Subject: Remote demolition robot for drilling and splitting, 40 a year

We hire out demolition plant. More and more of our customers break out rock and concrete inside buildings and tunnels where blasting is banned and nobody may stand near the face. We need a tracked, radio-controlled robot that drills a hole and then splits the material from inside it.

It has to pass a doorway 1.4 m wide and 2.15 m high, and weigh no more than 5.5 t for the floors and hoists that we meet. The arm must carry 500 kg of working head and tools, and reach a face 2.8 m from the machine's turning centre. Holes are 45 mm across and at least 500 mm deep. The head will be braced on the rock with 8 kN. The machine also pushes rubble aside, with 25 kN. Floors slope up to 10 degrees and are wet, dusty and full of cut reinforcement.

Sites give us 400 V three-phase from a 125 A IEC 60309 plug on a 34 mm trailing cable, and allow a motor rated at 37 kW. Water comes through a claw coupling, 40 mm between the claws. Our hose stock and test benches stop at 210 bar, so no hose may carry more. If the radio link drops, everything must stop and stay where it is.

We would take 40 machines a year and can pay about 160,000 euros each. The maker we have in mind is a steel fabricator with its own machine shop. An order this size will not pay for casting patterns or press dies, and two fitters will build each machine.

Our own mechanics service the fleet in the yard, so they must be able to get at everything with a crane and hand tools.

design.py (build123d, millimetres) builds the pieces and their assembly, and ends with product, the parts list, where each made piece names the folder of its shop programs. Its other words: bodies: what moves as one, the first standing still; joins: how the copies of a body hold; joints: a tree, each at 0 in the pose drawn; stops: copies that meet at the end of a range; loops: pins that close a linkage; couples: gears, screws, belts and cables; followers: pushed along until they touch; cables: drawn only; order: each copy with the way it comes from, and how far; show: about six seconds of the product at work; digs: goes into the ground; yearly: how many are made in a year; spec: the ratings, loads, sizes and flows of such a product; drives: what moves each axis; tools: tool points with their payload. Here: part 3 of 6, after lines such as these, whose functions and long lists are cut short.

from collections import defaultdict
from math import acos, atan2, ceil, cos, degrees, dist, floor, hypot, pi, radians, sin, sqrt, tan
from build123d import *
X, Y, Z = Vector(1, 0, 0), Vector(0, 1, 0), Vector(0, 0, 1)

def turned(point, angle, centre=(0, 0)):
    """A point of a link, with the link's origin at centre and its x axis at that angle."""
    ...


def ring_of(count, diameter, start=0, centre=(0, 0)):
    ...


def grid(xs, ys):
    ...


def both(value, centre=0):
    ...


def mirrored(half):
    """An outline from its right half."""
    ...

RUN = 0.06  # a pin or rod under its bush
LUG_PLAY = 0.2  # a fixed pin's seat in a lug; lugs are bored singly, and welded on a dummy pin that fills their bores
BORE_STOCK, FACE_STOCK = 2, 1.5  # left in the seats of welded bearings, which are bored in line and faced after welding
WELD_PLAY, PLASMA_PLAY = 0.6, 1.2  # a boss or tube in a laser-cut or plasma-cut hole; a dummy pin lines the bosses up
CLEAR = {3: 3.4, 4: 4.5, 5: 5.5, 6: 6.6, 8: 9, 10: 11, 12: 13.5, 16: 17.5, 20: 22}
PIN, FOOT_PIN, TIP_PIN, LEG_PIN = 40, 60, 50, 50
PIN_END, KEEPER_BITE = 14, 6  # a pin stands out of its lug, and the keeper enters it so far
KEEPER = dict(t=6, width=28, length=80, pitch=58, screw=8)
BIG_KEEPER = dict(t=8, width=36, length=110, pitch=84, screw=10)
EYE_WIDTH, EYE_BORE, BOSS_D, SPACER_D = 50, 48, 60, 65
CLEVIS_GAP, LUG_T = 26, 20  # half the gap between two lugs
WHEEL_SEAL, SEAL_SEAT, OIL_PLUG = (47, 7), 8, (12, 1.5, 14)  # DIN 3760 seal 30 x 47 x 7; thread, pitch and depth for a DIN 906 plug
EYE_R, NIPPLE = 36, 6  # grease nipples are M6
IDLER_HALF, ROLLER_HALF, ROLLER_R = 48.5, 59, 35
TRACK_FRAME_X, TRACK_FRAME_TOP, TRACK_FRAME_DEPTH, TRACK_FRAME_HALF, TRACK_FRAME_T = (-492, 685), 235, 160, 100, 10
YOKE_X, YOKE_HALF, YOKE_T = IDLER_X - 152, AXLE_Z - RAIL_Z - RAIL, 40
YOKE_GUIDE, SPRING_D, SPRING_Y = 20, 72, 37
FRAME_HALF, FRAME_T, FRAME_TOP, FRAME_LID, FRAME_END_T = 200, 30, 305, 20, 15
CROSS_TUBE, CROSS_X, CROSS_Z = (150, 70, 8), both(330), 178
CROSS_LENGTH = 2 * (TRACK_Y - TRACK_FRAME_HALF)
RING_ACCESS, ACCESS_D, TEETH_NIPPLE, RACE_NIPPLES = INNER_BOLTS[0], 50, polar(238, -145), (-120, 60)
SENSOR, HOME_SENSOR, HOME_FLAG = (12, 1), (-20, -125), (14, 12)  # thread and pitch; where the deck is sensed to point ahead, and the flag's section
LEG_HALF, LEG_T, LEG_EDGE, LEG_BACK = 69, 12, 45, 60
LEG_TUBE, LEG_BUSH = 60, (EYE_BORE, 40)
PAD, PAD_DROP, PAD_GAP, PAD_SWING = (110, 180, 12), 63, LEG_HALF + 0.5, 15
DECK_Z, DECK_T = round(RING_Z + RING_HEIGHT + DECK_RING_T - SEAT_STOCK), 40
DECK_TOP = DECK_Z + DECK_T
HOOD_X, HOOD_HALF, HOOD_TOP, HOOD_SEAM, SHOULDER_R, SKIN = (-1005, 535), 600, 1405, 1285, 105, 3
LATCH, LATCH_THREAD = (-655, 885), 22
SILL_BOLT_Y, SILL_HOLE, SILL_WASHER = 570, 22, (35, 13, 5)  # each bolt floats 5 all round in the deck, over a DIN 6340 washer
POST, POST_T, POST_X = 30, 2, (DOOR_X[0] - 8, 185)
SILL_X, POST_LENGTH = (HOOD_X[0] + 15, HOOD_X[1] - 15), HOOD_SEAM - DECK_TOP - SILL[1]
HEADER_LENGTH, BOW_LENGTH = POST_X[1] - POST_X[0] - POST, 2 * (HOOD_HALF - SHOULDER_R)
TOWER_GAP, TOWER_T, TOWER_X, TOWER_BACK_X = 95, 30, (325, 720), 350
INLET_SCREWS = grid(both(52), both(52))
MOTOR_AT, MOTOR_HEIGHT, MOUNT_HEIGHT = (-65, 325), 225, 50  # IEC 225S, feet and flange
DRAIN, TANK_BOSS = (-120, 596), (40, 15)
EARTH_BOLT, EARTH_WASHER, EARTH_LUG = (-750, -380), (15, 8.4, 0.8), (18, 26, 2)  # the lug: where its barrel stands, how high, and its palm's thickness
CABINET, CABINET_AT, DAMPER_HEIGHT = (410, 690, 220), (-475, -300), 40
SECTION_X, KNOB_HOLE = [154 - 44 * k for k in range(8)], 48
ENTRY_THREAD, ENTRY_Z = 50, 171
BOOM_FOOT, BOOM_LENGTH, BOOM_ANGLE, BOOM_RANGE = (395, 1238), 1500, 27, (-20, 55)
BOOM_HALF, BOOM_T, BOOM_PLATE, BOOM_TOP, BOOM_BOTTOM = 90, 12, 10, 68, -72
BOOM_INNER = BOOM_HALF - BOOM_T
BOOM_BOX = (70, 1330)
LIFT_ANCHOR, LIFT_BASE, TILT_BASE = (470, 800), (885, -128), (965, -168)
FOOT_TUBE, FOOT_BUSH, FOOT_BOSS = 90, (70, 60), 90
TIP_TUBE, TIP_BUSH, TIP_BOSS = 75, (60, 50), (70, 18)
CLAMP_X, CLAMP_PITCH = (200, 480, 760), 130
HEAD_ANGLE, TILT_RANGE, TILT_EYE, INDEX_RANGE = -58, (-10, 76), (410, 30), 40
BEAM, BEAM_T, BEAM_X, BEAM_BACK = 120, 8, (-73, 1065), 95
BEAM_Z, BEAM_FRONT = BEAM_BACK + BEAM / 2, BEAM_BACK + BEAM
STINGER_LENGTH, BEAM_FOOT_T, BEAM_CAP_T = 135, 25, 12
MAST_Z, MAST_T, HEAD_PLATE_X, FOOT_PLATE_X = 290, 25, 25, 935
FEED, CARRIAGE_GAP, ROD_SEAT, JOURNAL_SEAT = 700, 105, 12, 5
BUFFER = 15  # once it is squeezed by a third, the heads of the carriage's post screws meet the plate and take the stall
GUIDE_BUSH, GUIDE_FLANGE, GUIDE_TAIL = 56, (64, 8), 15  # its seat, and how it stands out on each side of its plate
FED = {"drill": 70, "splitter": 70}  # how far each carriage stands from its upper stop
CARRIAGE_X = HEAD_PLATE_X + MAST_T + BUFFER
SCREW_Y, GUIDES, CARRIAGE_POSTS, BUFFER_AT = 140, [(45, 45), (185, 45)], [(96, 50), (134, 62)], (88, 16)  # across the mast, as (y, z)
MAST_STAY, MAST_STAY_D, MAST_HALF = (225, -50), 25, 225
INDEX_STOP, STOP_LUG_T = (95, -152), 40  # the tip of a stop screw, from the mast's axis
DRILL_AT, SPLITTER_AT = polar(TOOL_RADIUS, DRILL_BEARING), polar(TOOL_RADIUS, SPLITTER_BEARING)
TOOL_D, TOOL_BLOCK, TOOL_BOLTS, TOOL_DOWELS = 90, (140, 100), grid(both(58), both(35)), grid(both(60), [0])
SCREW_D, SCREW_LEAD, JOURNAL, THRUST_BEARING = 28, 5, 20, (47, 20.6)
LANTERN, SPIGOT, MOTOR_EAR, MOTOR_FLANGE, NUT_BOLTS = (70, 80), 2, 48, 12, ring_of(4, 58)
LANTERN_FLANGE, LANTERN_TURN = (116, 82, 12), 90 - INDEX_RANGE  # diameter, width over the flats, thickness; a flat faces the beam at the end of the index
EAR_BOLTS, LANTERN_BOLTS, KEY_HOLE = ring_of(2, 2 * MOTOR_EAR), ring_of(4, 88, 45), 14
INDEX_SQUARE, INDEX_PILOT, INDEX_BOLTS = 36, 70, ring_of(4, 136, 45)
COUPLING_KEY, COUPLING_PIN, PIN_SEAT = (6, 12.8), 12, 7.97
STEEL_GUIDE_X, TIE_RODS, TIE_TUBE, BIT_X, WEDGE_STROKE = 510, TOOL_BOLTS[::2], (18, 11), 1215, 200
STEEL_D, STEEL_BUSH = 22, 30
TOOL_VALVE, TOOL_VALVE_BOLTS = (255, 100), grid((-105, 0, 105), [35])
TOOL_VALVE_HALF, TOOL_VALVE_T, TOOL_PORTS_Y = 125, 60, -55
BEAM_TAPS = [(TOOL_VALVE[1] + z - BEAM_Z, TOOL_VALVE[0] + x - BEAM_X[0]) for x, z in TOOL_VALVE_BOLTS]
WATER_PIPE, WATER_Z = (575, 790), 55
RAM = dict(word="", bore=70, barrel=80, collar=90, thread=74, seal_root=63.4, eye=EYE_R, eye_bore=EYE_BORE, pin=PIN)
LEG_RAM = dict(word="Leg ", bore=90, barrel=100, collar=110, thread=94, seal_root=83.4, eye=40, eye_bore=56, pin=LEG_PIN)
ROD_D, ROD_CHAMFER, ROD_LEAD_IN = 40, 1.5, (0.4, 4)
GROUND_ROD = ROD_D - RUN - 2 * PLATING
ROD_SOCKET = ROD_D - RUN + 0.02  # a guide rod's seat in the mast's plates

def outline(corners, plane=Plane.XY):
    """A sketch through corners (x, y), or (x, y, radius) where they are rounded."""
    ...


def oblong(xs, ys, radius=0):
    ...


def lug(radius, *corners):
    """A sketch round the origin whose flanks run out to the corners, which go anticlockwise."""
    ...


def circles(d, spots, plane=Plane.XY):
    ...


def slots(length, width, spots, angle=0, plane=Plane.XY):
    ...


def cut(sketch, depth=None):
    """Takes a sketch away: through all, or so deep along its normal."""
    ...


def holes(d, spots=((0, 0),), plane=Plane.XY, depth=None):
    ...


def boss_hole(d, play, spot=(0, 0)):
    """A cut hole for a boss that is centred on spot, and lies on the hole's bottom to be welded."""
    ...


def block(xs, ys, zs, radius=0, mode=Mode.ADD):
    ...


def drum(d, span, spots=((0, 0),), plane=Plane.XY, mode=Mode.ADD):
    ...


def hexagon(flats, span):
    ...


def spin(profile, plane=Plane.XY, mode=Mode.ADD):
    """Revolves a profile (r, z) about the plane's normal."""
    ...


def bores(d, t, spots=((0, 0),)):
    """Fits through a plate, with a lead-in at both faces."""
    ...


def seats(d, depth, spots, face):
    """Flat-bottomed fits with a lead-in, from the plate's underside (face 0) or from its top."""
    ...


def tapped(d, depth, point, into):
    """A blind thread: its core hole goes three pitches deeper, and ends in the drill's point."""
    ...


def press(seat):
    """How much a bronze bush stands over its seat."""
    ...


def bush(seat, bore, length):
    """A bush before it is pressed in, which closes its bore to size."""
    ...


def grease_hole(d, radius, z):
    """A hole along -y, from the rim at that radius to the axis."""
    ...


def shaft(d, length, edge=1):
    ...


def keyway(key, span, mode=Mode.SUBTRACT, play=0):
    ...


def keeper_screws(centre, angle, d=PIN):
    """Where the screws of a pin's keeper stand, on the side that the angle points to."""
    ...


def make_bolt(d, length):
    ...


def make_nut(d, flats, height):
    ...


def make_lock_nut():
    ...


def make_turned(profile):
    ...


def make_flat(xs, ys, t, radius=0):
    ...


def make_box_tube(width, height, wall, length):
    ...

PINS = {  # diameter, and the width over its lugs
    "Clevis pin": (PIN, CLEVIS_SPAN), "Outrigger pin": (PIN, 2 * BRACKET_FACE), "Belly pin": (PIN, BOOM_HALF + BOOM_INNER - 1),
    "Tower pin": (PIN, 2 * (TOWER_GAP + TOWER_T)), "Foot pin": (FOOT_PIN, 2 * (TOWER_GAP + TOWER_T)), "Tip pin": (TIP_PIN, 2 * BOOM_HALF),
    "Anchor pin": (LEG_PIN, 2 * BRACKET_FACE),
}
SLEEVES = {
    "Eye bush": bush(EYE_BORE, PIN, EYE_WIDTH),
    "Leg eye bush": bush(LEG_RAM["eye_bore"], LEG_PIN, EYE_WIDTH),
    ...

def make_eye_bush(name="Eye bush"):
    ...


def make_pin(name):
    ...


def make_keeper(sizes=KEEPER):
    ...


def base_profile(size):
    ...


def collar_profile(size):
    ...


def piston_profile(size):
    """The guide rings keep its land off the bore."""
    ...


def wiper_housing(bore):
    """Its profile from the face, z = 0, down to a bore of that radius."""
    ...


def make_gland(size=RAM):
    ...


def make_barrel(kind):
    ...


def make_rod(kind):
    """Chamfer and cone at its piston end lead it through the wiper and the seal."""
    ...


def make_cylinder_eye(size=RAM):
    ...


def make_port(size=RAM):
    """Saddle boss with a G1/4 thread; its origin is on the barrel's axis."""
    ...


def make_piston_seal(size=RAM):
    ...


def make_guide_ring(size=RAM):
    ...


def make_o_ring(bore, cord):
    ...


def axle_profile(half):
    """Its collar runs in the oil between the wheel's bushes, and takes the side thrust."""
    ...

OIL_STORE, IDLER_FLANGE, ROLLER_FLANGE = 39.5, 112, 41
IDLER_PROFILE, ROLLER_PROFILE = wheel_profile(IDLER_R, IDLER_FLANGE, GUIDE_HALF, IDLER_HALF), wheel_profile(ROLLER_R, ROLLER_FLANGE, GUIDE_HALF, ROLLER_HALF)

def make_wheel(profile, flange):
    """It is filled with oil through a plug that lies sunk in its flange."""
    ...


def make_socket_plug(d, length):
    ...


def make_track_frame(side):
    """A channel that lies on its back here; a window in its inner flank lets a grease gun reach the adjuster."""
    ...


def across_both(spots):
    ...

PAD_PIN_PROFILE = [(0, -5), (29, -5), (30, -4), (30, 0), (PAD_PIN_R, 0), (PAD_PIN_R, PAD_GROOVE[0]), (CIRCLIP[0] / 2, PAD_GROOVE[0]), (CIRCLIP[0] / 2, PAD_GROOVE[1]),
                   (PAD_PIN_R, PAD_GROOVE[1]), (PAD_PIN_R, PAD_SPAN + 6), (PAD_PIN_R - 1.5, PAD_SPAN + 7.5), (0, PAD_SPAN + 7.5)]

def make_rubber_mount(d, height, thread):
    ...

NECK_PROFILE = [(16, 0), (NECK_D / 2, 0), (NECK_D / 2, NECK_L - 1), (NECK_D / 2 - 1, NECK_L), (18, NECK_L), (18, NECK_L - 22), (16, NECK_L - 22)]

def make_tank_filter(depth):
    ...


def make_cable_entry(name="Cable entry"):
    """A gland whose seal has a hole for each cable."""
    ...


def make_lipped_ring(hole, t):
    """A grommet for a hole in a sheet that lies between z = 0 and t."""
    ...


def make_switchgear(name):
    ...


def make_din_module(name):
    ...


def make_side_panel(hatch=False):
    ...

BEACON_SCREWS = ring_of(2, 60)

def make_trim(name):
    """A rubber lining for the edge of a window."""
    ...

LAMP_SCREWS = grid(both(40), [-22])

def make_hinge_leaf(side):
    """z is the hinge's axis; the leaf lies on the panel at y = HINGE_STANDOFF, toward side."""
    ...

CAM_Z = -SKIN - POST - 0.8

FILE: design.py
def make_latch_handle():
    with BuildPart() as p:
        spin([(0, 36), (11, 36), (11, 8.05), (6, 8.05), (6, -20.05), (8, -20.05), (8, CAM_Z), (0, CAM_Z)])
        block(both(4), both(4), (CAM_Z - 3.8, CAM_Z))
        extrude(slots(75, 15, [(0, -22)], 90, Plane.XY.offset(26)), 10)
        drum(5, (CAM_Z - 4, CAM_Z + 10), mode=Mode.SUBTRACT)
    return p.part


def make_latch_cam():
    with BuildPart() as p:
        extrude(slots(62, 20, [(-21, 0)]), 4)
        block(both(4.1), both(4.1), (0, 4), mode=Mode.SUBTRACT)
    return p.part


def make_work_lamp():
    """z = 0 is its back; it can be screwed on by its back or by its foot."""
    with BuildPart() as p:
        block(both(70), both(38), (0, 22), 10)
        block(both(98), both(50), (22, 58), 14)
        block(both(90), both(42), (58, 62), 10)
        holes(8, LAMP_SCREWS, depth=16)
        holes(8, [(y, 40) for y, _ in LAMP_SCREWS], Plane.XZ.offset(50), -16)
    return p.part


def make_beacon():
    with BuildPart() as p:
        spin([(0, 0), (56, 0), (56, 40), (52, 44), (52, 138, 38), (0, 138)])
        holes(6, BEACON_SCREWS, depth=14)
    return p.part


def stalk(profile):
    """A fitting on a hollow M16 stud."""
    spin([(4, -18), (8, -18), (8, 0), *profile, (0, profile[-1][1]), (0, 10), (4, 10)])


def make_antenna():
    with BuildPart() as p:
        stalk([(17, 0), (17, 12), (12, 16), (12, 70), (14, 74), (15, 508, 5)])
    return p.part


def make_signal_light():
    with BuildPart() as p:
        stalk([(24, 0), (24, 8), (10, 14), (10, 135), (24, 145), (24, 205, 12)])
    return p.part


def make_pressure_gauge():
    with BuildPart() as p:
        block(both(42), both(48), (0, 6), 5)
        holes(8)
        stalk([(36, 0), (36, 16), (33, 20)])
        drum(7, (6, 8), grid(both(33), both(39)))
    return p.part


def make_power_inlet():
    with BuildPart() as p:
        block(both(65), both(65), (0, 10), 10)
        spin([(0, -50), (44, -50), (44, 0), (48, 0), (48, 100), (42, 100), (42, 30), (0, 30)])
        drum(10, (30, 85), ring_of(5, 48, 90))
        holes(6, INLET_SCREWS)
    return p.part


def make_stop_button():
    with BuildPart() as p:
        spin([(0, -50), (9, -50), (9, -20), (11, -20), (11, 0), (15, 0), (15, 16), (20, 20), (20, 32, 6), (0, 32)])
    return p.part


def make_reset_button():
    with BuildPart() as p:
        spin([(0, -50), (9, -50), (9, -20), (11, -20), (11, 0), (15, 0), (15, 11), (12, 11), (12, 9), (0, 9)])
    return p.part


# Boom


def boom_side():
    extrude(outline([(-72, -90, 70), (590, -90, 200), (675, -118, 200), (770, -196, 120), (905, -224, 150), (1010, -218, 45), (1078, -90, 60), (1490, -68, 60),
                     (BOOM_LENGTH + 56, -30, 40), (BOOM_LENGTH + 56, 34, 40), (1440, 76, 120), (-72, 80, 70)]), BOOM_T)
    boss_hole(FOOT_TUBE, WELD_PLAY)
    boss_hole(TIP_BOSS[0], WELD_PLAY, (BOOM_LENGTH, 0))


def make_near_boom_side():
    with BuildPart() as p:
        boom_side()
    return p.part


def make_far_boom_side():
    with BuildPart() as p:
        boom_side()
        holes(PIN + 1, [LIFT_BASE, TILT_BASE])
        holes(KEEPER["screw"], keeper_screws(LIFT_BASE, 180) + keeper_screws(TILT_BASE, 70))
        holes(BIG_KEEPER["screw"], keeper_screws((BOOM_LENGTH, 0), 180, TIP_PIN))
    return p.part


def make_boom_top():
    with BuildPart() as p:
        block((-20, BOOM_BOX[1] + 50), both(BOOM_INNER), (0, BOOM_PLATE))
        holes(8, grid(CLAMP_X, both(CLAMP_PITCH / 2)))
    return p.part


def pivot_tube(outer, bush, half):
    """One bore, cut through after welding, seats the bushes at both its ends."""
    seat = bush[0] / 2
    right = [(outer / 2, half - 1), (outer / 2 - 1, half), (seat + 1, half), (seat, half - 1)]
    return right + [(r, -z) for r, z in reversed(right)]


FOOT_HALF, TIP_HALF = TOWER_GAP - 0.5, BOOM_HALF - TIP_BOSS[1] - 0.5
FOOT_TUBE_PROFILE, TIP_TUBE_PROFILE = pivot_tube(FOOT_TUBE, FOOT_BUSH, FOOT_HALF), pivot_tube(TIP_TUBE, TIP_BUSH, TIP_HALF)
LEG_TUBE_PROFILE = pivot_tube(LEG_TUBE, LEG_BUSH, LEG_HALF + 0.5)


def make_greased_tube(profile, outer):
    with BuildPart() as p:
        spin(profile)
        grease_hole(NIPPLE, outer / 2, 0)
    return p.part


HOSE_Y, HOSE_Z, HOSE_D, CLAMP_HEIGHT = (-39, -13, 13, 39), (17, 42), 22, 58


def make_hose_clamp():
    with BuildPart() as p:
        block(both(15), both(75), (0, CLAMP_HEIGHT), 3)
        holes(HOSE_D + 1, grid(HOSE_Y, HOSE_Z), Plane.YZ)
        holes(CLEAR[8], grid([0], both(CLAMP_PITCH / 2)))
    return p.part


# Beam


def make_beam():
    """z runs down the beam, y away from the boom."""
    with BuildPart() as p:
        add(make_box_tube(BEAM, BEAM, BEAM_T, BEAM_X[1] - BEAM_X[0]))
        holes(8, BEAM_TAPS, Plane.YZ, BEAM)
    return p.part


def make_beam_foot():
    with BuildPart() as p:
        block(both(BEAM / 2), both(BEAM / 2), (0, BEAM_FOOT_T), 1.5 * BEAM_T)
        holes(24)
        holes(10, [(0, BEAM_FOOT_T / 2)], Plane.YZ, -BEAM)  # the stinger's lock screw
    return p.part


STINGER_PROFILE = [(0, -28), (10.5, -28), (12, -26.5), (12, -5), (9.7, -5), (9.7, 0), (42, 0), (42, 8), (24, 45), (22, 95), (2, STINGER_LENGTH), (0, STINGER_LENGTH)]
TOMMY_HOLE = 65


def make_stinger():
    with BuildPart() as p:
        spin(STINGER_PROFILE)
        holes(10, [(0, TOMMY_HOLE)], Plane.YZ)
    return p.part


def make_head_lug():
    with BuildPart() as p:
        extrude(lug(56, (200, BEAM_BACK), (BEAM_X[0] - 8, BEAM_BACK)), LUG_T)
        boss_hole(TIP_TUBE, PLASMA_PLAY)
    return p.part


def make_tilt_lug():
    with BuildPart() as p:
        extrude(lug(42, (160, BEAM_BACK - TILT_EYE[1]), (-62, BEAM_BACK - TILT_EYE[1])), LUG_T)
        bores(PIN + LUG_PLAY, LUG_T)
        holes(KEEPER["screw"], keeper_screws((0, 0), 90))
    return p.part


INDEX_OUTLINE, INDEX_LEDGE = mirrored([(48, BEAM_FRONT - MAST_Z), (68, -46), (68, 68, 26)]), -67


def make_index_bracket():
    """After welding it is bored in line with the foot bracket, and faced square to that bore; z = 0 is the faced seat."""
    with BuildPart() as p:
        extrude(Pos(0, 0, FACE_STOCK) * outline(INDEX_OUTLINE), LUG_T, dir=-Z)
        block(both(80), (INDEX_LEDGE, 80), (0, FACE_STOCK), mode=Mode.SUBTRACT)
        holes(INDEX_PILOT + 0.2)
        holes(10, INDEX_BOLTS)
    return p.part


def foot_bracket_outline():
    return lug(42, *grid(both(48), [BEAM_FRONT - MAST_Z]))


def make_foot_bracket():
    """It alone holds the mast endwise, between the flanges of its two bushes."""
    with BuildPart() as p:
        extrude(foot_bracket_outline(), MAST_T)
        bores(EYE_BORE, MAST_T)
    return p.part


STOP_LUG_Z = (BEAM_BACK + 1.5 * BEAM_T - MAST_Z, INDEX_STOP[1] - 9)


def make_stop_lug():
    (low, high), root, end = STOP_LUG_Z, BEAM / 2, INDEX_STOP[0] + 19
    with BuildPart() as p:
        extrude(outline([(root, low), (end, low, 4), (end, high, 4), (root + 16, high, 5), (root + 6, high + 24), (root, high + 24)]), STOP_LUG_T)
        holes(16, [(INDEX_STOP[0], STOP_LUG_T / 2)], Plane.XZ)
    return p.part


THRUST_R, THRUST_T, MAST_BUSH_L = 32, 4, 12
MAST_BUSH_PROFILE = [(PIN / 2 + 0.5, -THRUST_T), (THRUST_R, -THRUST_T), (THRUST_R, 0), ((EYE_BORE + press(EYE_BORE)) / 2, 0), *bush(EYE_BORE, PIN, MAST_BUSH_L)[3:-1],
                     (bush(EYE_BORE, PIN, MAST_BUSH_L)[-1][0], 0.5 - THRUST_T)]
JOURNAL_L = JOURNAL_SEAT + 2 * THRUST_T + MAST_T + 0.3
JOURNAL_PROFILE = [(CLEAR[16] / 2, 0), (PIN / 2 - 0.5, 0), ((PIN - RUN) / 2, 0.5), ((PIN - RUN) / 2, JOURNAL_L), (THRUST_R, JOURNAL_L),
                   (THRUST_R, JOURNAL_L + 7), (THRUST_R - 1, JOURNAL_L + 8), (CLEAR[16] / 2, JOURNAL_L + 8)]
NOZZLE = (972, -78)


def make_spray_cheek():
    with BuildPart() as p:
        extrude(outline([(922, BEAM_BACK), (895, 30), (887, -93, 10), (992, -111, 10), (1008, -74, 10), (950, -36, 10), (983, 29, 10), (965, BEAM_BACK)]), 10)
        holes(16.5, [NOZZLE])
    return p.part


def make_spray_bar():
    """A manifold with two nozzles, held between the cheeks by a screw at each end."""
    with BuildPart() as p:
        drum(36, both(30))
        drum(14, (0, 40), [(0, z) for z in both(16)], Plane.YZ)
        for end in (-1, 1):
            drum(16, (end * 8, end * 30), mode=Mode.SUBTRACT)
        drum(26, (-32, -10), plane=Plane.YZ)
        holes(16, plane=Plane.YZ.offset(-32), depth=14)
    return p.part


def make_water_strainer():
    """z = 0 is the shoulder of its stem."""
    with BuildPart() as p:
        spin([(4, -12), (8, -12), (8, 0), (12, 0), (12, 70), (21, 76), (21, 200), (9, 210), (4, 210)])
    return p.part


def make_water_pipe():
    with BuildPart() as p:
        drum(20, (0, WATER_PIPE[1] - WATER_PIPE[0]))
        holes(14)
    return p.part


def make_pipe_stay():
    with BuildPart() as p:
        extrude(lug(18, (18, BEAM_BACK - WATER_Z), (-18, BEAM_BACK - WATER_Z)), 10)
        boss_hole(20, WELD_PLAY)
    return p.part


def make_water_tee():
    """Its branch takes flushing water to the drill, and the cap on its end drains the line."""
    with BuildPart() as p:
        drum(20, (0, 24), [(0, -18)], Plane.YZ)
        drum(30, (-40, 14))
        hexagon(22, (-48, -40))
        drum(12, (-38, 14), mode=Mode.SUBTRACT)
        drum(20, (0, 14), mode=Mode.SUBTRACT)
        holes(10, [(0, -18)], Plane.YZ, 24)
    return p.part


def make_ball_valve():
    with BuildPart() as p:
        spin([(10, -14), (15, -14), (15, 4), (20, 10), (20, 40), (15, 46), (15, 90), (6, 90), (6, 0), (10, 0)])
        block(both(6), (-34, -18), (18, 32))
        block(both(8), (-38, -34), (18, 85))
    return p.part


def make_tool_valve():
    with BuildPart() as p:
        block(both(TOOL_VALVE_HALF), (TOOL_PORTS_Y, 50), (0, TOOL_VALVE_T), 3)
        drum(32, (TOOL_VALVE_T, TOOL_VALVE_T + 45), [(x, -35) for x in range(-90, 91, 45)])
        for d, high in ((24, 22), (12, 38)):  # the feeds' pressure limiters, and the caps on their adjusters
            drum(d, (-TOOL_VALVE_HALF - high, -TOOL_VALVE_HALF), grid((-5, 30), [TOOL_VALVE_T / 2]), Plane.YZ)
        holes(CLEAR[8], TOOL_VALVE_BOLTS)
    return p.part


def make_index_actuator():
    """z = 0 is its flange, and the shaft points to +z."""
    with BuildPart() as p:
        block(both(65), both(65), (-14, 0), 16)
        spin([(28.05, LUG_T), (INDEX_PILOT / 2, LUG_T), (INDEX_PILOT / 2, 0), (55, 0), (55, -150), (0, -150), (0, -100), (28.05, -100)])
        holes(56.1, depth=-100)
        drum(80.1, (-100, -79.9), mode=Mode.SUBTRACT)
        holes(CLEAR[10], INDEX_BOLTS)
    return p.part


INDEX_X, INDEX_FLOAT = HEAD_PLATE_X - LUG_T - 18, 5  # the head plate finds its place on the square, so far either way


def make_index_shaft():
    shoulder = HEAD_PLATE_X - INDEX_FLOAT - INDEX_X
    with BuildPart() as p:
        drum(80, (-99.9, -80))  # its own thrust collar
        drum(56, (-80, shoulder))
        block(both(INDEX_SQUARE / 2 - 0.04), both(INDEX_SQUARE / 2 - 0.04), (shoulder, shoulder + MAST_T + 2 * INDEX_FLOAT), 3)
    return p.part


# Mast and carriages: their plates are drawn across the mast

ALL_GUIDES = [(side * y, z) for side in (1, -1) for y, z in GUIDES]
SCREWS = [(SCREW_Y, 0), (-SCREW_Y, 0)]
GUIDE_LENGTH = FOOT_PLATE_X - HEAD_PLATE_X - MAST_T + 2 * ROD_SEAT


MAST_STAYS, BUFFERS, STAY_LENGTH = across_both([MAST_STAY]), across_both([BUFFER_AT]), GUIDE_LENGTH - 2 * ROD_SEAT
BEARING_SEAT = THRUST_BEARING[1] + SPIGOT


def mast_plate(lobe, inner_face, arm):
    """Its arms reach back to the stays, which keep the plates square to the rods."""
    block(both(MAST_HALF), (0, GUIDES[1][1] + 30), (0, MAST_T), 24)
    for side in (-1, 1):
        extrude(outline([(side * c[0], *c[1:]) for c in arm[::side]]), MAST_T)
    drum(80, (0, MAST_T))
    drum(lobe, (0, MAST_T), SCREWS)
    holes(CLEAR[16], ALL_GUIDES)
    seats(ROD_SOCKET, ROD_SEAT, ALL_GUIDES, inner_face)
    holes(CLEAR[12], MAST_STAYS)
    holes(8, BUFFERS)

def make_head_plate():
    """Each arm has a flat that meets its stop screw squarely at the end of the index."""
    y, z = INDEX_STOP
    arm = [(y - 25, z + 60), (y - 17, z), (y + 24, z), (y + 24, z - 53, 18), (y + 67, z - 53, 18), (y + 90, z + 36), (y + 30, z + 95)]
    with BuildPart() as p:
        for side in (-1, 1):  # the lanterns' seats
            extrude(Pos(side * SCREW_Y, 0) * Rot(0, 0, -side * LANTERN_TURN) * outline(oblong(both(LANTERN_FLANGE[1] / 2 + 2), both(LANTERN_FLANGE[1] / 2), 10)), MAST_T)
        mast_plate(80, MAST_T, [(*turned(c[:2], INDEX_RANGE), *c[2:]) for c in arm])
        block(both(INDEX_SQUARE / 2), both(INDEX_SQUARE / 2), (0, MAST_T), mode=Mode.SUBTRACT)
        holes(40, SCREWS)
        seats(THRUST_BEARING[0], BEARING_SEAT, SCREWS, 0)
        holes(8, [turned(spot, -side * LANTERN_TURN, (side * SCREW_Y, 0)) for side in (1, -1) for spot in LANTERN_BOLTS])
    return p.part


def make_foot_plate():
    y, z = MAST_STAY
    with BuildPart() as p:
        mast_plate(56, 0, [(y - 65, 30), (y - 15, z - 22, 18), (y + 25, z - 22, 18), (MAST_HALF, 30)])
        holes(16)
        seats(PIN, JOURNAL_SEAT, [(0, 0)], MAST_T)
        bores(26, MAST_T, SCREWS)
    return p.part


def make_tapped_bar(d, length, thread, depth):
    with BuildPart() as p:
        drum(d, (0, length))
        tapped(thread, depth, (0, 0, 0), Z)
        tapped(thread, depth, (0, 0, length), -Z)
    return p.part


def guide_bush_profile():
    """z = 0 is under its flange. Each end houses a wiper, and the middle has a groove for grease."""
    r, seat, (flange, high), end = bush(GUIDE_BUSH, ROD_D, MAST_T)[-1][0], (GUIDE_BUSH + press(GUIDE_BUSH)) / 2, GUIDE_FLANGE, MAST_T + GUIDE_TAIL
    root, (near, far) = ROD_D / 2 + 1, both(2, MAST_T / 2)
    return [(flange / 2 - 1, -high), (flange / 2, 1 - high), (flange / 2, 0), (seat, 0), (seat, end - 2), (seat - 1, end), *[(x, end + z) for x, z in wiper_housing(r)],
            (r, far), (root, far), (root, near), (r, near), *[(x, -high - z) for x, z in reversed(wiper_housing(r))]]


def make_guide_bush():
    with BuildPart() as p:
        spin(guide_bush_profile())
        grease_hole(3, GUIDE_BUSH, MAST_T / 2)
    return p.part


def make_carriage_post():
    with BuildPart() as p:
        spin(shaft(25, CARRIAGE_GAP))
        tapped(10, 22, (0, 0, 0), Z)
        tapped(10, 22, (0, 0, CARRIAGE_GAP), -Z)
    return p.part


def tool_bolts(centre):
    return [(centre[0] + y, centre[1] + z) for y, z in TOOL_BOLTS]


def carriage_plate(side, upper):
    """side: 1 carries the drill, -1 the splitter. The upper plate takes the feed nut."""
    (y, z), wide = (DRILL_AT if side > 0 else SPLITTER_AT), TOOL_BLOCK[0] / 2 + 4
    y, top = side * y, z + TOOL_BLOCK[1] / 2 + 3
    right = [(MAST_HALF + 2, 0, 20), *[(MAST_HALF + 2, 80, 20)] * (side > 0), (y + wide, z - 55, 10)]
    left = [(y - wide, z - 55, 10), (3, 100, 20)] if side > 0 else [(y - wide, 105, 15), (3, 86, 20)]
    handed = lambda spots: [(side * c[0], *c[1:]) for c in spots]
    extrude(outline(handed([(3, 0, 15), *right, (y + wide, top, 10), (y - wide, top, 10), *left])), MAST_T)
    drum(72, (0, MAST_T), [(side * SCREW_Y, 0)])
    cut(slots(200 + TOOL_D + 2, TOOL_D + 2, [(side * y, z + 100)], 90))
    bores(GUIDE_BUSH, MAST_T, handed(GUIDES))
    holes(NIPPLE, [(side * across_, MAST_T / 2) for across_, _ in GUIDES], Plane.XZ, -GUIDES[0][1])
    holes(PIN_SEAT, [(side * y + a, z + b) for a, b in TOOL_DOWELS])
    holes(32, [(side * SCREW_Y, 0)])
    holes(CLEAR[10], handed(CARRIAGE_POSTS) + tool_bolts((side * y, z)))
    if upper:
        holes(6, [(side * SCREW_Y + a, b) for a, b in NUT_BOLTS])


def make_carriage_plate(side, upper):
    with BuildPart() as p:
        carriage_plate(side, upper)
    return p.part


SPIGOT_R = THRUST_BEARING[0] / 2 - 0.04
COUPLING_L = LANTERN[1] - 8
COUPLING_PROFILE = [(JOURNAL / 2 + 0.5, 0), (17.5, 0), (18, 0.5), (18, COUPLING_L - 3), (14.5, COUPLING_L - 1), (14.5, COUPLING_L), (JOURNAL / 2 + 0.5, COUPLING_L),
                    (JOURNAL / 2, COUPLING_L - 0.5), (JOURNAL / 2, 0.5)]


def lantern_profile():
    """z = 0 is the motor's seat."""
    neck, end, rim, t = LANTERN[0] / 2, LANTERN[1], LANTERN_FLANGE[0] / 2, LANTERN_FLANGE[2]
    return [(21, 0), (rim - 1, 0), (rim, 1), (rim, t), (neck, t), (neck, end - t), (rim, end - t), (rim, end - 1), (rim - 1, end),
            (SPIGOT_R, end), (SPIGOT_R, end + SPIGOT - 0.3), (SPIGOT_R - 0.3, end + SPIGOT), (21, end + SPIGOT)]


def make_lantern():
    """One flange is screwed to the head plate and caps the thrust bearing; the other lies under the motor's ears, and lets those screws through."""
    d, flats, t = LANTERN_FLANGE
    with BuildPart() as p:
        spin(lantern_profile())
        block(both(d), both(flats / 2), (0, LANTERN[1] + SPIGOT), mode=Mode.INTERSECT)
        holes(CLEAR[8], LANTERN_BOLTS)
        holes(KEY_HOLE, LANTERN_BOLTS, depth=t)
        holes(8, EAR_BOLTS, depth=t)
    return p.part


def make_coupling():
    with BuildPart() as p:
        spin(COUPLING_PROFILE)
        keyway(COUPLING_KEY, (0, COUPLING_L))
        holes(PIN_SEAT, [(0, COUPLING_L - COUPLING_PIN)], Plane.XZ)
    return p.part


FEED_PORTS, FEED_PORT_FACE, ELBOW = grid(both(15), [-42]), 50, (60, 55)


def make_feed_motor():
    """z = 0 is its face, and the shaft points to +z."""
    with BuildPart() as p:
        extrude(slots(2 * MOTOR_EAR + 20, 26, [(0, 0)]), -MOTOR_FLANGE)
        spin([(0, 4), (20.97, 4), (20.97, 0), (39, 0), (39, -22), (34, -26), (34, -58), (40, -62), (40, -100), (35, -106), (35, -114), (0, -114)])
        block(both(28), (18, FEED_PORT_FACE), (-58, -26), 3)
        holes(13.2, FEED_PORTS, Plane.XZ.offset(-FEED_PORT_FACE), 12)  # G1/4
        drum(25.1, (-60, 4), mode=Mode.SUBTRACT)
        drum(40.1, (-60, -39.9), mode=Mode.SUBTRACT)
        holes(CLEAR[8], EAR_BOLTS)
    return p.part


def make_hose_elbow():
    """A swept steel hose end; z = 0 is the face of its port, and the hose leaves toward +x."""
    rise, run = ELBOW
    with BuildPart() as p:
        with BuildLine(Plane.XZ) as path:
            FilletPolyline((0, 0), (0, rise), (run - 10, rise), radius=20)
        sweep(circles(12, [(0, 0)]), path.line)
        drum(13.2, (-10, 0))
        hexagon(19, (0, 14))
        drum(17, (run - 28, run), [(0, rise)], Plane.YZ)
        holes(7, depth=-10)
    return p.part


def make_feed_motor_shaft():
    with BuildPart() as p:
        drum(40, (-59.9, -40))
        drum(25, (-40, 7))
        drum(JOURNAL - 0.02, (7, 45))
        keyway(COUPLING_KEY, (12, 42), Mode.ADD, 0.04)
    return p.part


def make_feed_screw():
    """z = 0 is the top of the head plate; the thread is left plain."""
    top, end, foot = JOURNAL / 2, (JOURNAL - RUN) / 2, FOOT_PLATE_X - HEAD_PLATE_X
    with BuildPart() as p:
        spin([(0, -28), (top, -28), (top, BEARING_SEAT), (SCREW_D / 2, BEARING_SEAT), (SCREW_D / 2, foot - 2), (end, foot - 2), (end, foot + MAST_T), (0, foot + MAST_T)])
        holes(8, [(0, SPIGOT - COUPLING_PIN)], Plane.XZ)
    return p.part


NUT_NIPPLE = (22.5, 50)


def make_feed_nut():
    with BuildPart() as p:
        spin([(SCREW_D / 2 + 0.05, 0), (35, 0), (35, 12), (22.5, 12), (22.5, 85), (SCREW_D / 2 + 0.05, 85)])
        holes(CLEAR[6], NUT_BOLTS)
        holes(NIPPLE, [(0, NUT_NIPPLE[1])], Plane.XZ, NUT_NIPPLE[0])
    return p.part


def make_ring(outer, inner, length):
    with BuildPart() as p:
        drum(outer, (0, length))
        holes(inner)
    return p.part


def tool_block():
    """z = 0 is the underside of the upper carriage plate."""
    block(both(TOOL_BLOCK[0] / 2), both(TOOL_BLOCK[1] / 2), (0, CARRIAGE_GAP), 12)
    for face, way in ((Plane.XY, 1), (Plane.XY.offset(CARRIAGE_GAP), -1)):
        holes(10, TOOL_BOLTS, face, way * 22)
        holes(8.03, TOOL_DOWELS, face, way * 13)


TOOL_X = CARRIAGE_X + MAST_T
CHUCK_END, HAMMER_L, GEAR_CASE = 200, 225, (25, 80)
ROTATION_MOTOR = (125, 92, 160)  # its distance from the steel, diameter and length
HAMMER_PORTS, ROTATION_PORTS = (49, -170), (ROTATION_MOTOR[0] + TOOL_BLOCK[1] / 2, -30)
DRILL_X, SPLITTER_X = TOOL_X + FED["drill"], TOOL_X + FED["splitter"]
STEEL_L = BIT_X - 15 - DRILL_X - CHUCK_END


def make_drill_head():
    """A light drifter, clamped by its front housing. Hammer, valve and accumulator lie behind the carriage, and the rotation motor beside them"""
    r, rear, (x, d, length) = TOOL_D / 2, -HAMMER_L, ROTATION_MOTOR
    with BuildPart() as p:
        tool_block()
        spin([(0, rear), (30, rear), (36, rear + 6), (36, rear + 25), (r, rear + 25), (r, 140), (34, 160), (0, 160)])
        block((0, HAMMER_PORTS[0]), both(36), both(25, HAMMER_PORTS[1]), 4)  # the hammer's valve
        spin([(0, 0), (18, 0), (18, 52), (40, 52), (40, 100, 25), (0, 100)], Plane((0, 0, -95), z_dir=-Y))  # accumulator
        extrude(slots(x + TOOL_BLOCK[1], TOOL_BLOCK[1], [(x / 2, 0)], plane=Plane.XY.offset(GEAR_CASE[0])), GEAR_CASE[1] - GEAR_CASE[0])
        drum(d, (GEAR_CASE[0] - length, GEAR_CASE[0]), [(x, 0)])
        block((x, ROTATION_PORTS[0]), both(36), both(20, ROTATION_PORTS[1]), 4)
        drum(40.1, (60, 160), mode=Mode.SUBTRACT)
    return p.part


def make_drill_chuck():
    with BuildPart() as p:
        drum(40, (60.1, CHUCK_END))
        drum(STEEL_D, (CHUCK_END - 60, CHUCK_END), mode=Mode.SUBTRACT)
    return p.part


def make_drill_steel():
    """z = 0 is the mouth of the chuck."""
    with BuildPart() as p:
        drum(STEEL_D, (-60, STEEL_L))
        holes(6)  # flushing
    return p.part


def make_drill_bit():
    """z = 0 is its face."""
    with BuildPart() as p:
        spin([(STEEL_D / 2, -60), (16, -60), (17, -25), (22.5, -12), (22.5, -5), (12, 0), (0, 0), (0, -15), (STEEL_D / 2, -15)])
        holes(12, ring_of(4, 48))
        holes(6)
    return p.part


def make_steel_guide():
    with BuildPart() as p:
        extrude(outline(mirrored([(76, -58, 14), (76, -20, 14), (18, 28, 16)])), 12)
        bores(STEEL_BUSH, 12)
        holes(CLEAR[10], TIE_RODS)
    return p.part


TIE_LENGTH = STEEL_GUIDE_X - DRILL_X - CARRIAGE_GAP - MAST_T
TIE_ROD = 290


WEDGE_PISTON, FEATHER_HEAD, SPLITTER_NOSE, FEATHER_END = 125, (610, 630), 650, 1000
WEDGE_BLADE, WEDGE_HALF, WEDGE_TAPER = (400, FEATHER_END + 52), 11, 50  # each flank rises 1 in 50
FEATHER_SPREAD = WEDGE_STROKE / WEDGE_TAPER


def wedge_flank(z):
    return 1 + (WEDGE_BLADE[1] - z) / WEDGE_TAPER


def make_splitter():
    """Its intensifier lies behind the piston, and the feathers' heads slide across its nose."""
    r, slide = TOOL_D / 2, both(WEDGE_HALF + 0.05)
    with BuildPart() as p:
        tool_block()
        spin([(0, -132), (34, -132), (40, -120), (r, -115), (r, 255), (52, 255), (52, 270), (r, 270), (r, 362), (54, 362), (54, 378), (43, 378), (43, 490), (34, 498),
              (34, SPLITTER_NOSE - 5), (30, SPLITTER_NOSE), (0, SPLITTER_NOSE)])
        drum(30.1, (WEDGE_PISTON, FEATHER_HEAD[0]), mode=Mode.SUBTRACT)
        drum(75.1, (WEDGE_PISTON, WEDGE_PISTON + 40 + WEDGE_STROKE), mode=Mode.SUBTRACT)
        block(both(25.05 + FEATHER_SPREAD), slide, (FEATHER_HEAD[0] - 0.05, FEATHER_HEAD[1] + 0.05), mode=Mode.SUBTRACT)
        block(both(18.05 + FEATHER_SPREAD), slide, (FEATHER_HEAD[1], SPLITTER_NOSE), mode=Mode.SUBTRACT)
    return p.part


def make_wedge():
    root, tip = WEDGE_BLADE
    with BuildPart() as p:
        extrude(outline(mirrored([(wedge_flank(z), z) for z in WEDGE_BLADE]), Plane.XZ), WEDGE_HALF, both=True)
        drum(80, (WEDGE_PISTON, root))
        spin([(0, WEDGE_PISTON), (37.5, WEDGE_PISTON), (37.5, WEDGE_PISTON + 40), (15, WEDGE_PISTON + 40), (15, tip - 42), (4, tip), (0, tip)], mode=Mode.INTERSECT)
    return p.part


def make_feather():
    with BuildPart() as p:
        spin([(0, SPLITTER_NOSE + 1), (22, SPLITTER_NOSE + 1), (22, FEATHER_END - 30), (16, FEATHER_END), (0, FEATHER_END)])
        block((0, 25), both(WEDGE_HALF), FEATHER_HEAD)
        block((0, 18), both(WEDGE_HALF), (FEATHER_HEAD[1], SPLITTER_NOSE + 1))
        cut(outline([(-30, WEDGE_BLADE[0]), *[(wedge_flank(z) + 0.02, z) for z in WEDGE_BLADE], (-30, WEDGE_BLADE[1])], Plane.XZ))
    return p.part


# Pieces that are a size of one of the shapes above


def make_leg_web():
    return make_flat((70, 405), both(LEG_HALF - LEG_T), 8)


def make_pad_sole():
    return make_flat(both(PAD[0] / 2), both(PAD[1] / 2), PAD[2], 8)


def make_yoke_guide():
    return make_flat((YOKE_X - 28, TRACK_FRAME_X[1] - 10), both(YOKE_GUIDE / 2), 5)


def make_cross_tube():
    return make_box_tube(*CROSS_TUBE, CROSS_LENGTH)


def make_near_track_frame():
    return make_track_frame(-1)


def make_far_track_frame():
    return make_track_frame(1)


def make_idler():
    return make_wheel(IDLER_PROFILE, IDLER_FLANGE)


def make_roller():
    return make_wheel(ROLLER_PROFILE, ROLLER_FLANGE)


def make_idler_axle():
    return make_turned(axle_profile(IDLER_HALF))


def make_oil_plug():
    return make_socket_plug(OIL_PLUG[0], 10)


def make_home_flag():
    return make_flat(both(HOME_FLAG[0] / 2), (FRAME_TOP + FRAME_LID, DECK_Z - 3), HOME_FLAG[1])


def make_sensor_nut():
    return make_nut(SENSOR[0], 17, 4)


def make_slew_dowel():
    return make_turned(shaft(12, 40))


def make_access_plug():
    return make_turned([(0, 3), (ACCESS_D / 2 + 4, 3), (ACCESS_D / 2 + 4, 0), (ACCESS_D / 2 + 0.3, 0), (ACCESS_D / 2 + 0.3, -12), (ACCESS_D / 2 - 1, -15), (0, -15)])


def make_pad_pin():
    return make_turned(PAD_PIN_PROFILE)


def make_clevis_pin():
    return make_pin("Clevis pin")


def make_outrigger_pin():
    return make_pin("Outrigger pin")


def make_anchor_pin():
    return make_pin("Anchor pin")


def make_belly_pin():
    return make_pin("Belly pin")


def make_tower_pin():
    return make_pin("Tower pin")


def make_foot_pin():
    return make_pin("Foot pin")


def make_tip_pin():
    return make_pin("Tip pin")


def make_big_keeper():
    return make_keeper(BIG_KEEPER)


def make_leg_bush():
    return make_turned(SLEEVES["Leg bush"])


def make_roller_bush():
    return make_turned(SLEEVES["Roller bush"])


def make_foot_bush():
    return make_turned(SLEEVES["Foot bush"])


def make_tip_bush():
    return make_turned(SLEEVES["Tip bush"])


def make_screw_bush():
    return make_turned(SLEEVES["Screw bush"])


def make_bracket_boss():
    return make_turned(SLEEVES["Bracket boss"])


def make_leg_boss():
    return make_turned(SLEEVES["Leg boss"])


def make_belly_boss():
    return make_turned(SLEEVES["Belly boss"])


def make_tower_boss():
    return make_turned(SLEEVES["Tower boss"])


def make_foot_boss():
    return make_turned(SLEEVES["Foot boss"])


def make_tip_boss():
    return make_turned(SLEEVES["Tip boss"])


def make_lift_barrel():
    return make_barrel("Lift")


def make_lift_rod():
    return make_rod("Lift")


def make_tilt_barrel():
    return make_barrel("Tilt")


def make_tilt_rod():
    return make_rod("Tilt")


def make_blade_barrel():
    return make_barrel("Blade")


def make_blade_rod():
    return make_rod("Blade")


def make_leg_barrel():
    return make_barrel("Leg")


def make_leg_rod():
    return make_rod("Leg")


def make_cylinder_base(size=RAM):
    return make_turned(base_profile(size))


def make_gland_collar(size=RAM):
    return make_turned(collar_profile(size))


def make_piston(size=RAM):
    return make_turned(piston_profile(size))


def make_leg_cylinder_base():
    return make_cylinder_base(LEG_RAM)


def make_leg_cylinder_eye():
    return make_cylinder_eye(LEG_RAM)


def make_leg_gland_collar():
    return make_gland_collar(LEG_RAM)


def make_leg_gland():
    return make_gland(LEG_RAM)


def make_leg_piston():
    return make_piston(LEG_RAM)


def make_leg_port():
    return make_port(LEG_RAM)


def make_leg_piston_seal():
    return make_piston_seal(LEG_RAM)


def make_leg_guide_ring():
    return make_guide_ring(LEG_RAM)


def make_leg_eye_bush():
    return make_eye_bush("Leg eye bush")


def make_leg_seal_ring():
    return make_o_ring(83, 4)


def make_leg_tube():
    return make_greased_tube(LEG_TUBE_PROFILE, LEG_TUBE)


def make_tower_front():
    return make_flat(both(TOWER_GAP), (DECK_TOP, 700), LUG_T)


def make_tank_boss():
    return make_ring(TANK_BOSS[0], 16, TANK_BOSS[1])


def make_filler_neck():
    return make_turned(NECK_PROFILE)


def make_post():
    return make_box_tube(POST, POST, POST_T, POST_LENGTH)


def make_header():
    return make_box_tube(POST, POST, POST_T, HEADER_LENGTH)


def make_roof_bow():
    return make_box_tube(POST, POST, POST_T, BOW_LENGTH)


def make_boom_bottom():
    return make_flat(BOOM_BOX, both(BOOM_INNER), BOOM_PLATE)


def make_boom_end():
    return make_flat(both(BOOM_INNER), (BOOM_BOTTOM + BOOM_PLATE, BOOM_TOP - BOOM_PLATE), BOOM_PLATE, 8)


def make_foot_tube():
    return make_greased_tube(FOOT_TUBE_PROFILE, FOOT_TUBE)


def make_beam_cap():
    return make_flat(both(BEAM / 2), both(BEAM / 2), BEAM_CAP_T, 1.5 * BEAM_T)


def make_tip_tube():
    return make_greased_tube(TIP_TUBE_PROFILE, TIP_TUBE)


def make_mast_bush():
    return make_turned(MAST_BUSH_PROFILE)


def make_mast_journal():
    return make_turned(JOURNAL_PROFILE)


def make_drill_upper_plate():
    return make_carriage_plate(1, True)


def make_drill_lower_plate():
    return make_carriage_plate(1, False)


def make_splitter_upper_plate():
    return make_carriage_plate(-1, True)


def make_splitter_lower_plate():
    return make_carriage_plate(-1, False)


def make_tie_tube():
    return make_ring(*TIE_TUBE, TIE_LENGTH)


def make_seal_ring():
    return make_o_ring(63, 4)


def make_core_ring():
    return make_o_ring(39, 2)


def make_motor_mount():
    return make_rubber_mount(75, MOUNT_HEIGHT, 16)


def make_damper():
    return make_rubber_mount(40, DAMPER_HEIGHT, 10)


def make_suction_filter():
    return make_tank_filter(260)


def make_return_filter():
    return make_tank_filter(310)


def make_drain_plug():
    return make_bolt(16, 16)


def make_knob_grommet():
    return make_lipped_ring(KNOB_HOLE, 2)


def make_mains_entry():
    return make_cable_entry("Mains entry")


def make_motor_entry():
    return make_cable_entry("Motor entry")


def make_entry_nut():
    return make_nut(ENTRY_THREAD, 60, 7)


def make_far_side_panel():
    return make_side_panel(hatch=True)


def make_front_trim():
    return make_trim("Front trim")


def make_boom_trim():
    return make_trim("Boom trim")


def make_lift_trim():
    return make_trim("Lift trim")


def make_grommet():
    return make_lipped_ring(16.5, SKIN)


def make_breaker():
    return make_switchgear("Breaker")


def make_contactor():
    return make_switchgear("Contactor")


def make_soft_starter():
    return make_switchgear("Soft starter")


def make_receiver():
    return make_switchgear("Receiver")


def make_earth_bar():
    return make_switchgear("Earth bar")


def make_power_supply():
    return make_din_module("Power supply")


def make_control_breaker():
    return make_din_module("Control breaker")


def make_safety_relay():
    return make_din_module("Safety relay")


def make_phase_relay():
    return make_din_module("Phase relay")


def make_hinge_fixed_leaf():
    return make_hinge_leaf(1)


def make_hinge_moving_leaf():
    return make_hinge_leaf(-1)


def make_earth_washer():
    return make_ring(*EARTH_WASHER)


def make_sill_washer():
    return make_ring(*SILL_WASHER)


def make_panel_nut():
    return make_nut(LATCH_THREAD, 27, 5)


def make_bearing_outer():
    return make_ring(THRUST_BEARING[0], 31.1, THRUST_BEARING[1])


def make_bearing_inner():
    return make_ring(31, JOURNAL, THRUST_BEARING[1])


def make_cross_pin():
    return make_turned(shaft(8, 36, 0.6))


def make_buffer():
    return make_turned([(0, -18), (4, -18), (4, 0), (12.5, 0), (11.5, BUFFER), (0, BUFFER)])


def make_guide_rod():
    return make_tapped_bar(GROUND_ROD, GUIDE_LENGTH, 16, 36)


def make_mast_stay():
    return make_tapped_bar(MAST_STAY_D, STAY_LENGTH, 12, 26)


def make_steel_bush():
    return make_turned(SLEEVES["Steel bush"])


def make_tie_rod():
    return make_turned([(0, 0), (5, 0), (5, -TIE_ROD), (0, -TIE_ROD)])


def make_nut_m10():
    return make_lock_nut()


def make_nut_m20():
    return make_nut(20, 30, 18)


def make_thin_nut_m16():
    return make_nut(16, 24, 8)


# Putting it together

places, bodies, joins = defaultdict(list), defaultdict(list), []
joints, loops, couples, followers, stops, drives = [], [], [], [], [], []


def at(origin, z=Z, x=None):
    return Location(Plane(origin, z_dir=z) if x is None else Plane(origin, x, z))


def upright(y0, y1, x=0, z=0):
    """For a plate that is drawn in the side view and stands between y0 and y1."""
    return at((x, max(y0, y1), z), -Y, X)


def across(x, y=0, z=0):
    """For a plate that is drawn as seen from ahead; its thickness runs forward from x."""
    return at((x, y, z), X, Y)


def link(pivot, angle):
    return Pos(pivot[0], 0, pivot[1]) * Rot(0, -angle, 0)


def spread(face, spots, z=0, flip=False):
    return [face * Pos(x, y, z) * Rot(180 * flip, 0, 0) for x, y in spots]


def point(frame, *xyz):
    return list((frame * Pos(*xyz)).position)


def heading(frame, way):
    return list((frame * Pos(way)).position - frame.position)


def copies(name, piece):
    return [place * piece for place in places[name]]


class Group:
    """Pieces that go together in this order. Places and ways are given in the group's frame."""

    def __init__(self, name, body, frame=Location()):
        self.name, self.body, self.frame, self.steps = name, body, frame, []

    def place(self, piece, spot, body=None):
        places[piece].append(self.frame * spot)
        bodies[body or self.body].append(name := f"{piece}-{len(places[piece])}")
        return name

    def step(self, names, way, travel, then=None, **how):
        path = then and {"path": [heading(self.frame, move) for move in (way.normalized() * travel, *then)]}
        move = how or path or {"from": heading(self.frame, way), "travel": travel}
        self.steps.append({"put": names, **(move if self.steps else {})})

    def put(self, piece, spots, way=Z, travel=200, body=None, in_place=None, then=None, **joined):
        """One copy, or several at once; weld=[...] and the like join each to these, and then lists further moves on the way out."""
        names = [self.place(piece, spot, body) for spot in (spots if isinstance(spots, list) else [spots])]
        self.step(names, way, travel, then, **({"in_place": in_place} if in_place else {}))
        joins.extend([name, other, kind] for kind, others in joined.items() for other in others for name in names)
        return names if isinstance(spots, list) else names[0]

    def unit(self, parts, way=Z, travel=200, then=None):
        """The parts of one bought unit, each with its place and body."""
        self.step(names := [self.place(*part) for part in parts], way, travel, then)
        return names

    def screw(self, piece, spots, travel=None, body=None, then=None):
        """Fasteners, each from the way that its own z points."""
        length = int(piece.rpartition("x")[2]) if piece[-1].isdigit() and "x" in piece else 30
        return self.put(piece, spots, Vector(heading(spots[0], Z)), travel or length + 3, body, then=then)

    def fit(self, group, way=Z, travel=200):
        self.steps.append({"group": group.name, "steps": group.steps})
        move = {"from": heading(self.frame, way), "travel": travel} if len(self.steps) > 1 else {}
        self.steps.append({"put": ["@" + group.name], **move})

    def nipple(self, frame, radius=EYE_R, z=EYE_WIDTH / 2):
        """A grease nipple on the +y side of an eye or tube."""
        self.screw("Grease nipple", [frame * at((0, radius, z), Y)], 10)

    def sensor(self, face, nut, body=None):
        """An inductive switch in a tapped plate, with its lock nut so far behind its face."""
        self.screw("Sensor", [face], nut + 5, body)
        self.screw("Sensor nut", [face * Pos(0, 0, nut)], 50, body)

    def earth_point(self, seat, then=None):
        """A lug under a bolt of its own, on a washer whose teeth bite into bare metal."""
        self.put("Earth washer", seat, Z, 30, then=then)
        self.put("Earth lug", seat * Pos(0, 0, EARTH_WASHER[2]), Z, 30, then=then)
        self.screw("Bolt M8x16", [seat * Pos(0, 0, EARTH_WASHER[2] + EARTH_LUG[2])], then=then)

    def pin(self, name, frame, body=None, keeper=True, then=None):
        """A pin through the middle of frame from its +z side, with its keeper toward +x."""
        d, span = PINS[name]
        sizes, piece, bolt = (KEEPER, "Keeper", "Bolt M8x16") if d == PIN else (BIG_KEEPER, "Big keeper", "Bolt M10x20")
        pin = self.put(name, frame * Pos(0, 0, -span / 2), Vector(heading(frame, Z)), span + (90 if then else 5), body)
        if keeper:
            self.put(piece, frame * Pos(d / 2 - KEEPER_BITE + sizes["width"] / 2, 0, span / 2), Vector(heading(frame, X)), KEEPER_BITE + 1, body, then=then)
            self.screw(bolt, spread(frame, keeper_screws((0, 0), 0, d), span / 2 + sizes["t"]), body=body, then=then)
        return pin


def joint(name, kind, on, moves, frame, axis, limits=None, **more):
    joints.append({"name": name, "type": kind, "on": on, "moves": moves, "at": point(frame, 0, 0, 0), "axis": heading(frame, axis), **({"range": list(limits)} if limits else {}), **more})


def drive(name, by, rated, peak, speed, brake=True):
    drives.append({"joint": name, "by": by, "rated": rated, "peak": peak, "speed": speed, "brake": brake})


def pin_frame(spot, angle, side=1):
    """For a pin along y that goes in from that side; its keeper lies at that angle in the side view."""
    return at((spot[0], 0, spot[1]), side * Y, (cos(radians(angle)), 0, sin(radians(angle))))


barrels, feed_motors = {}, {}
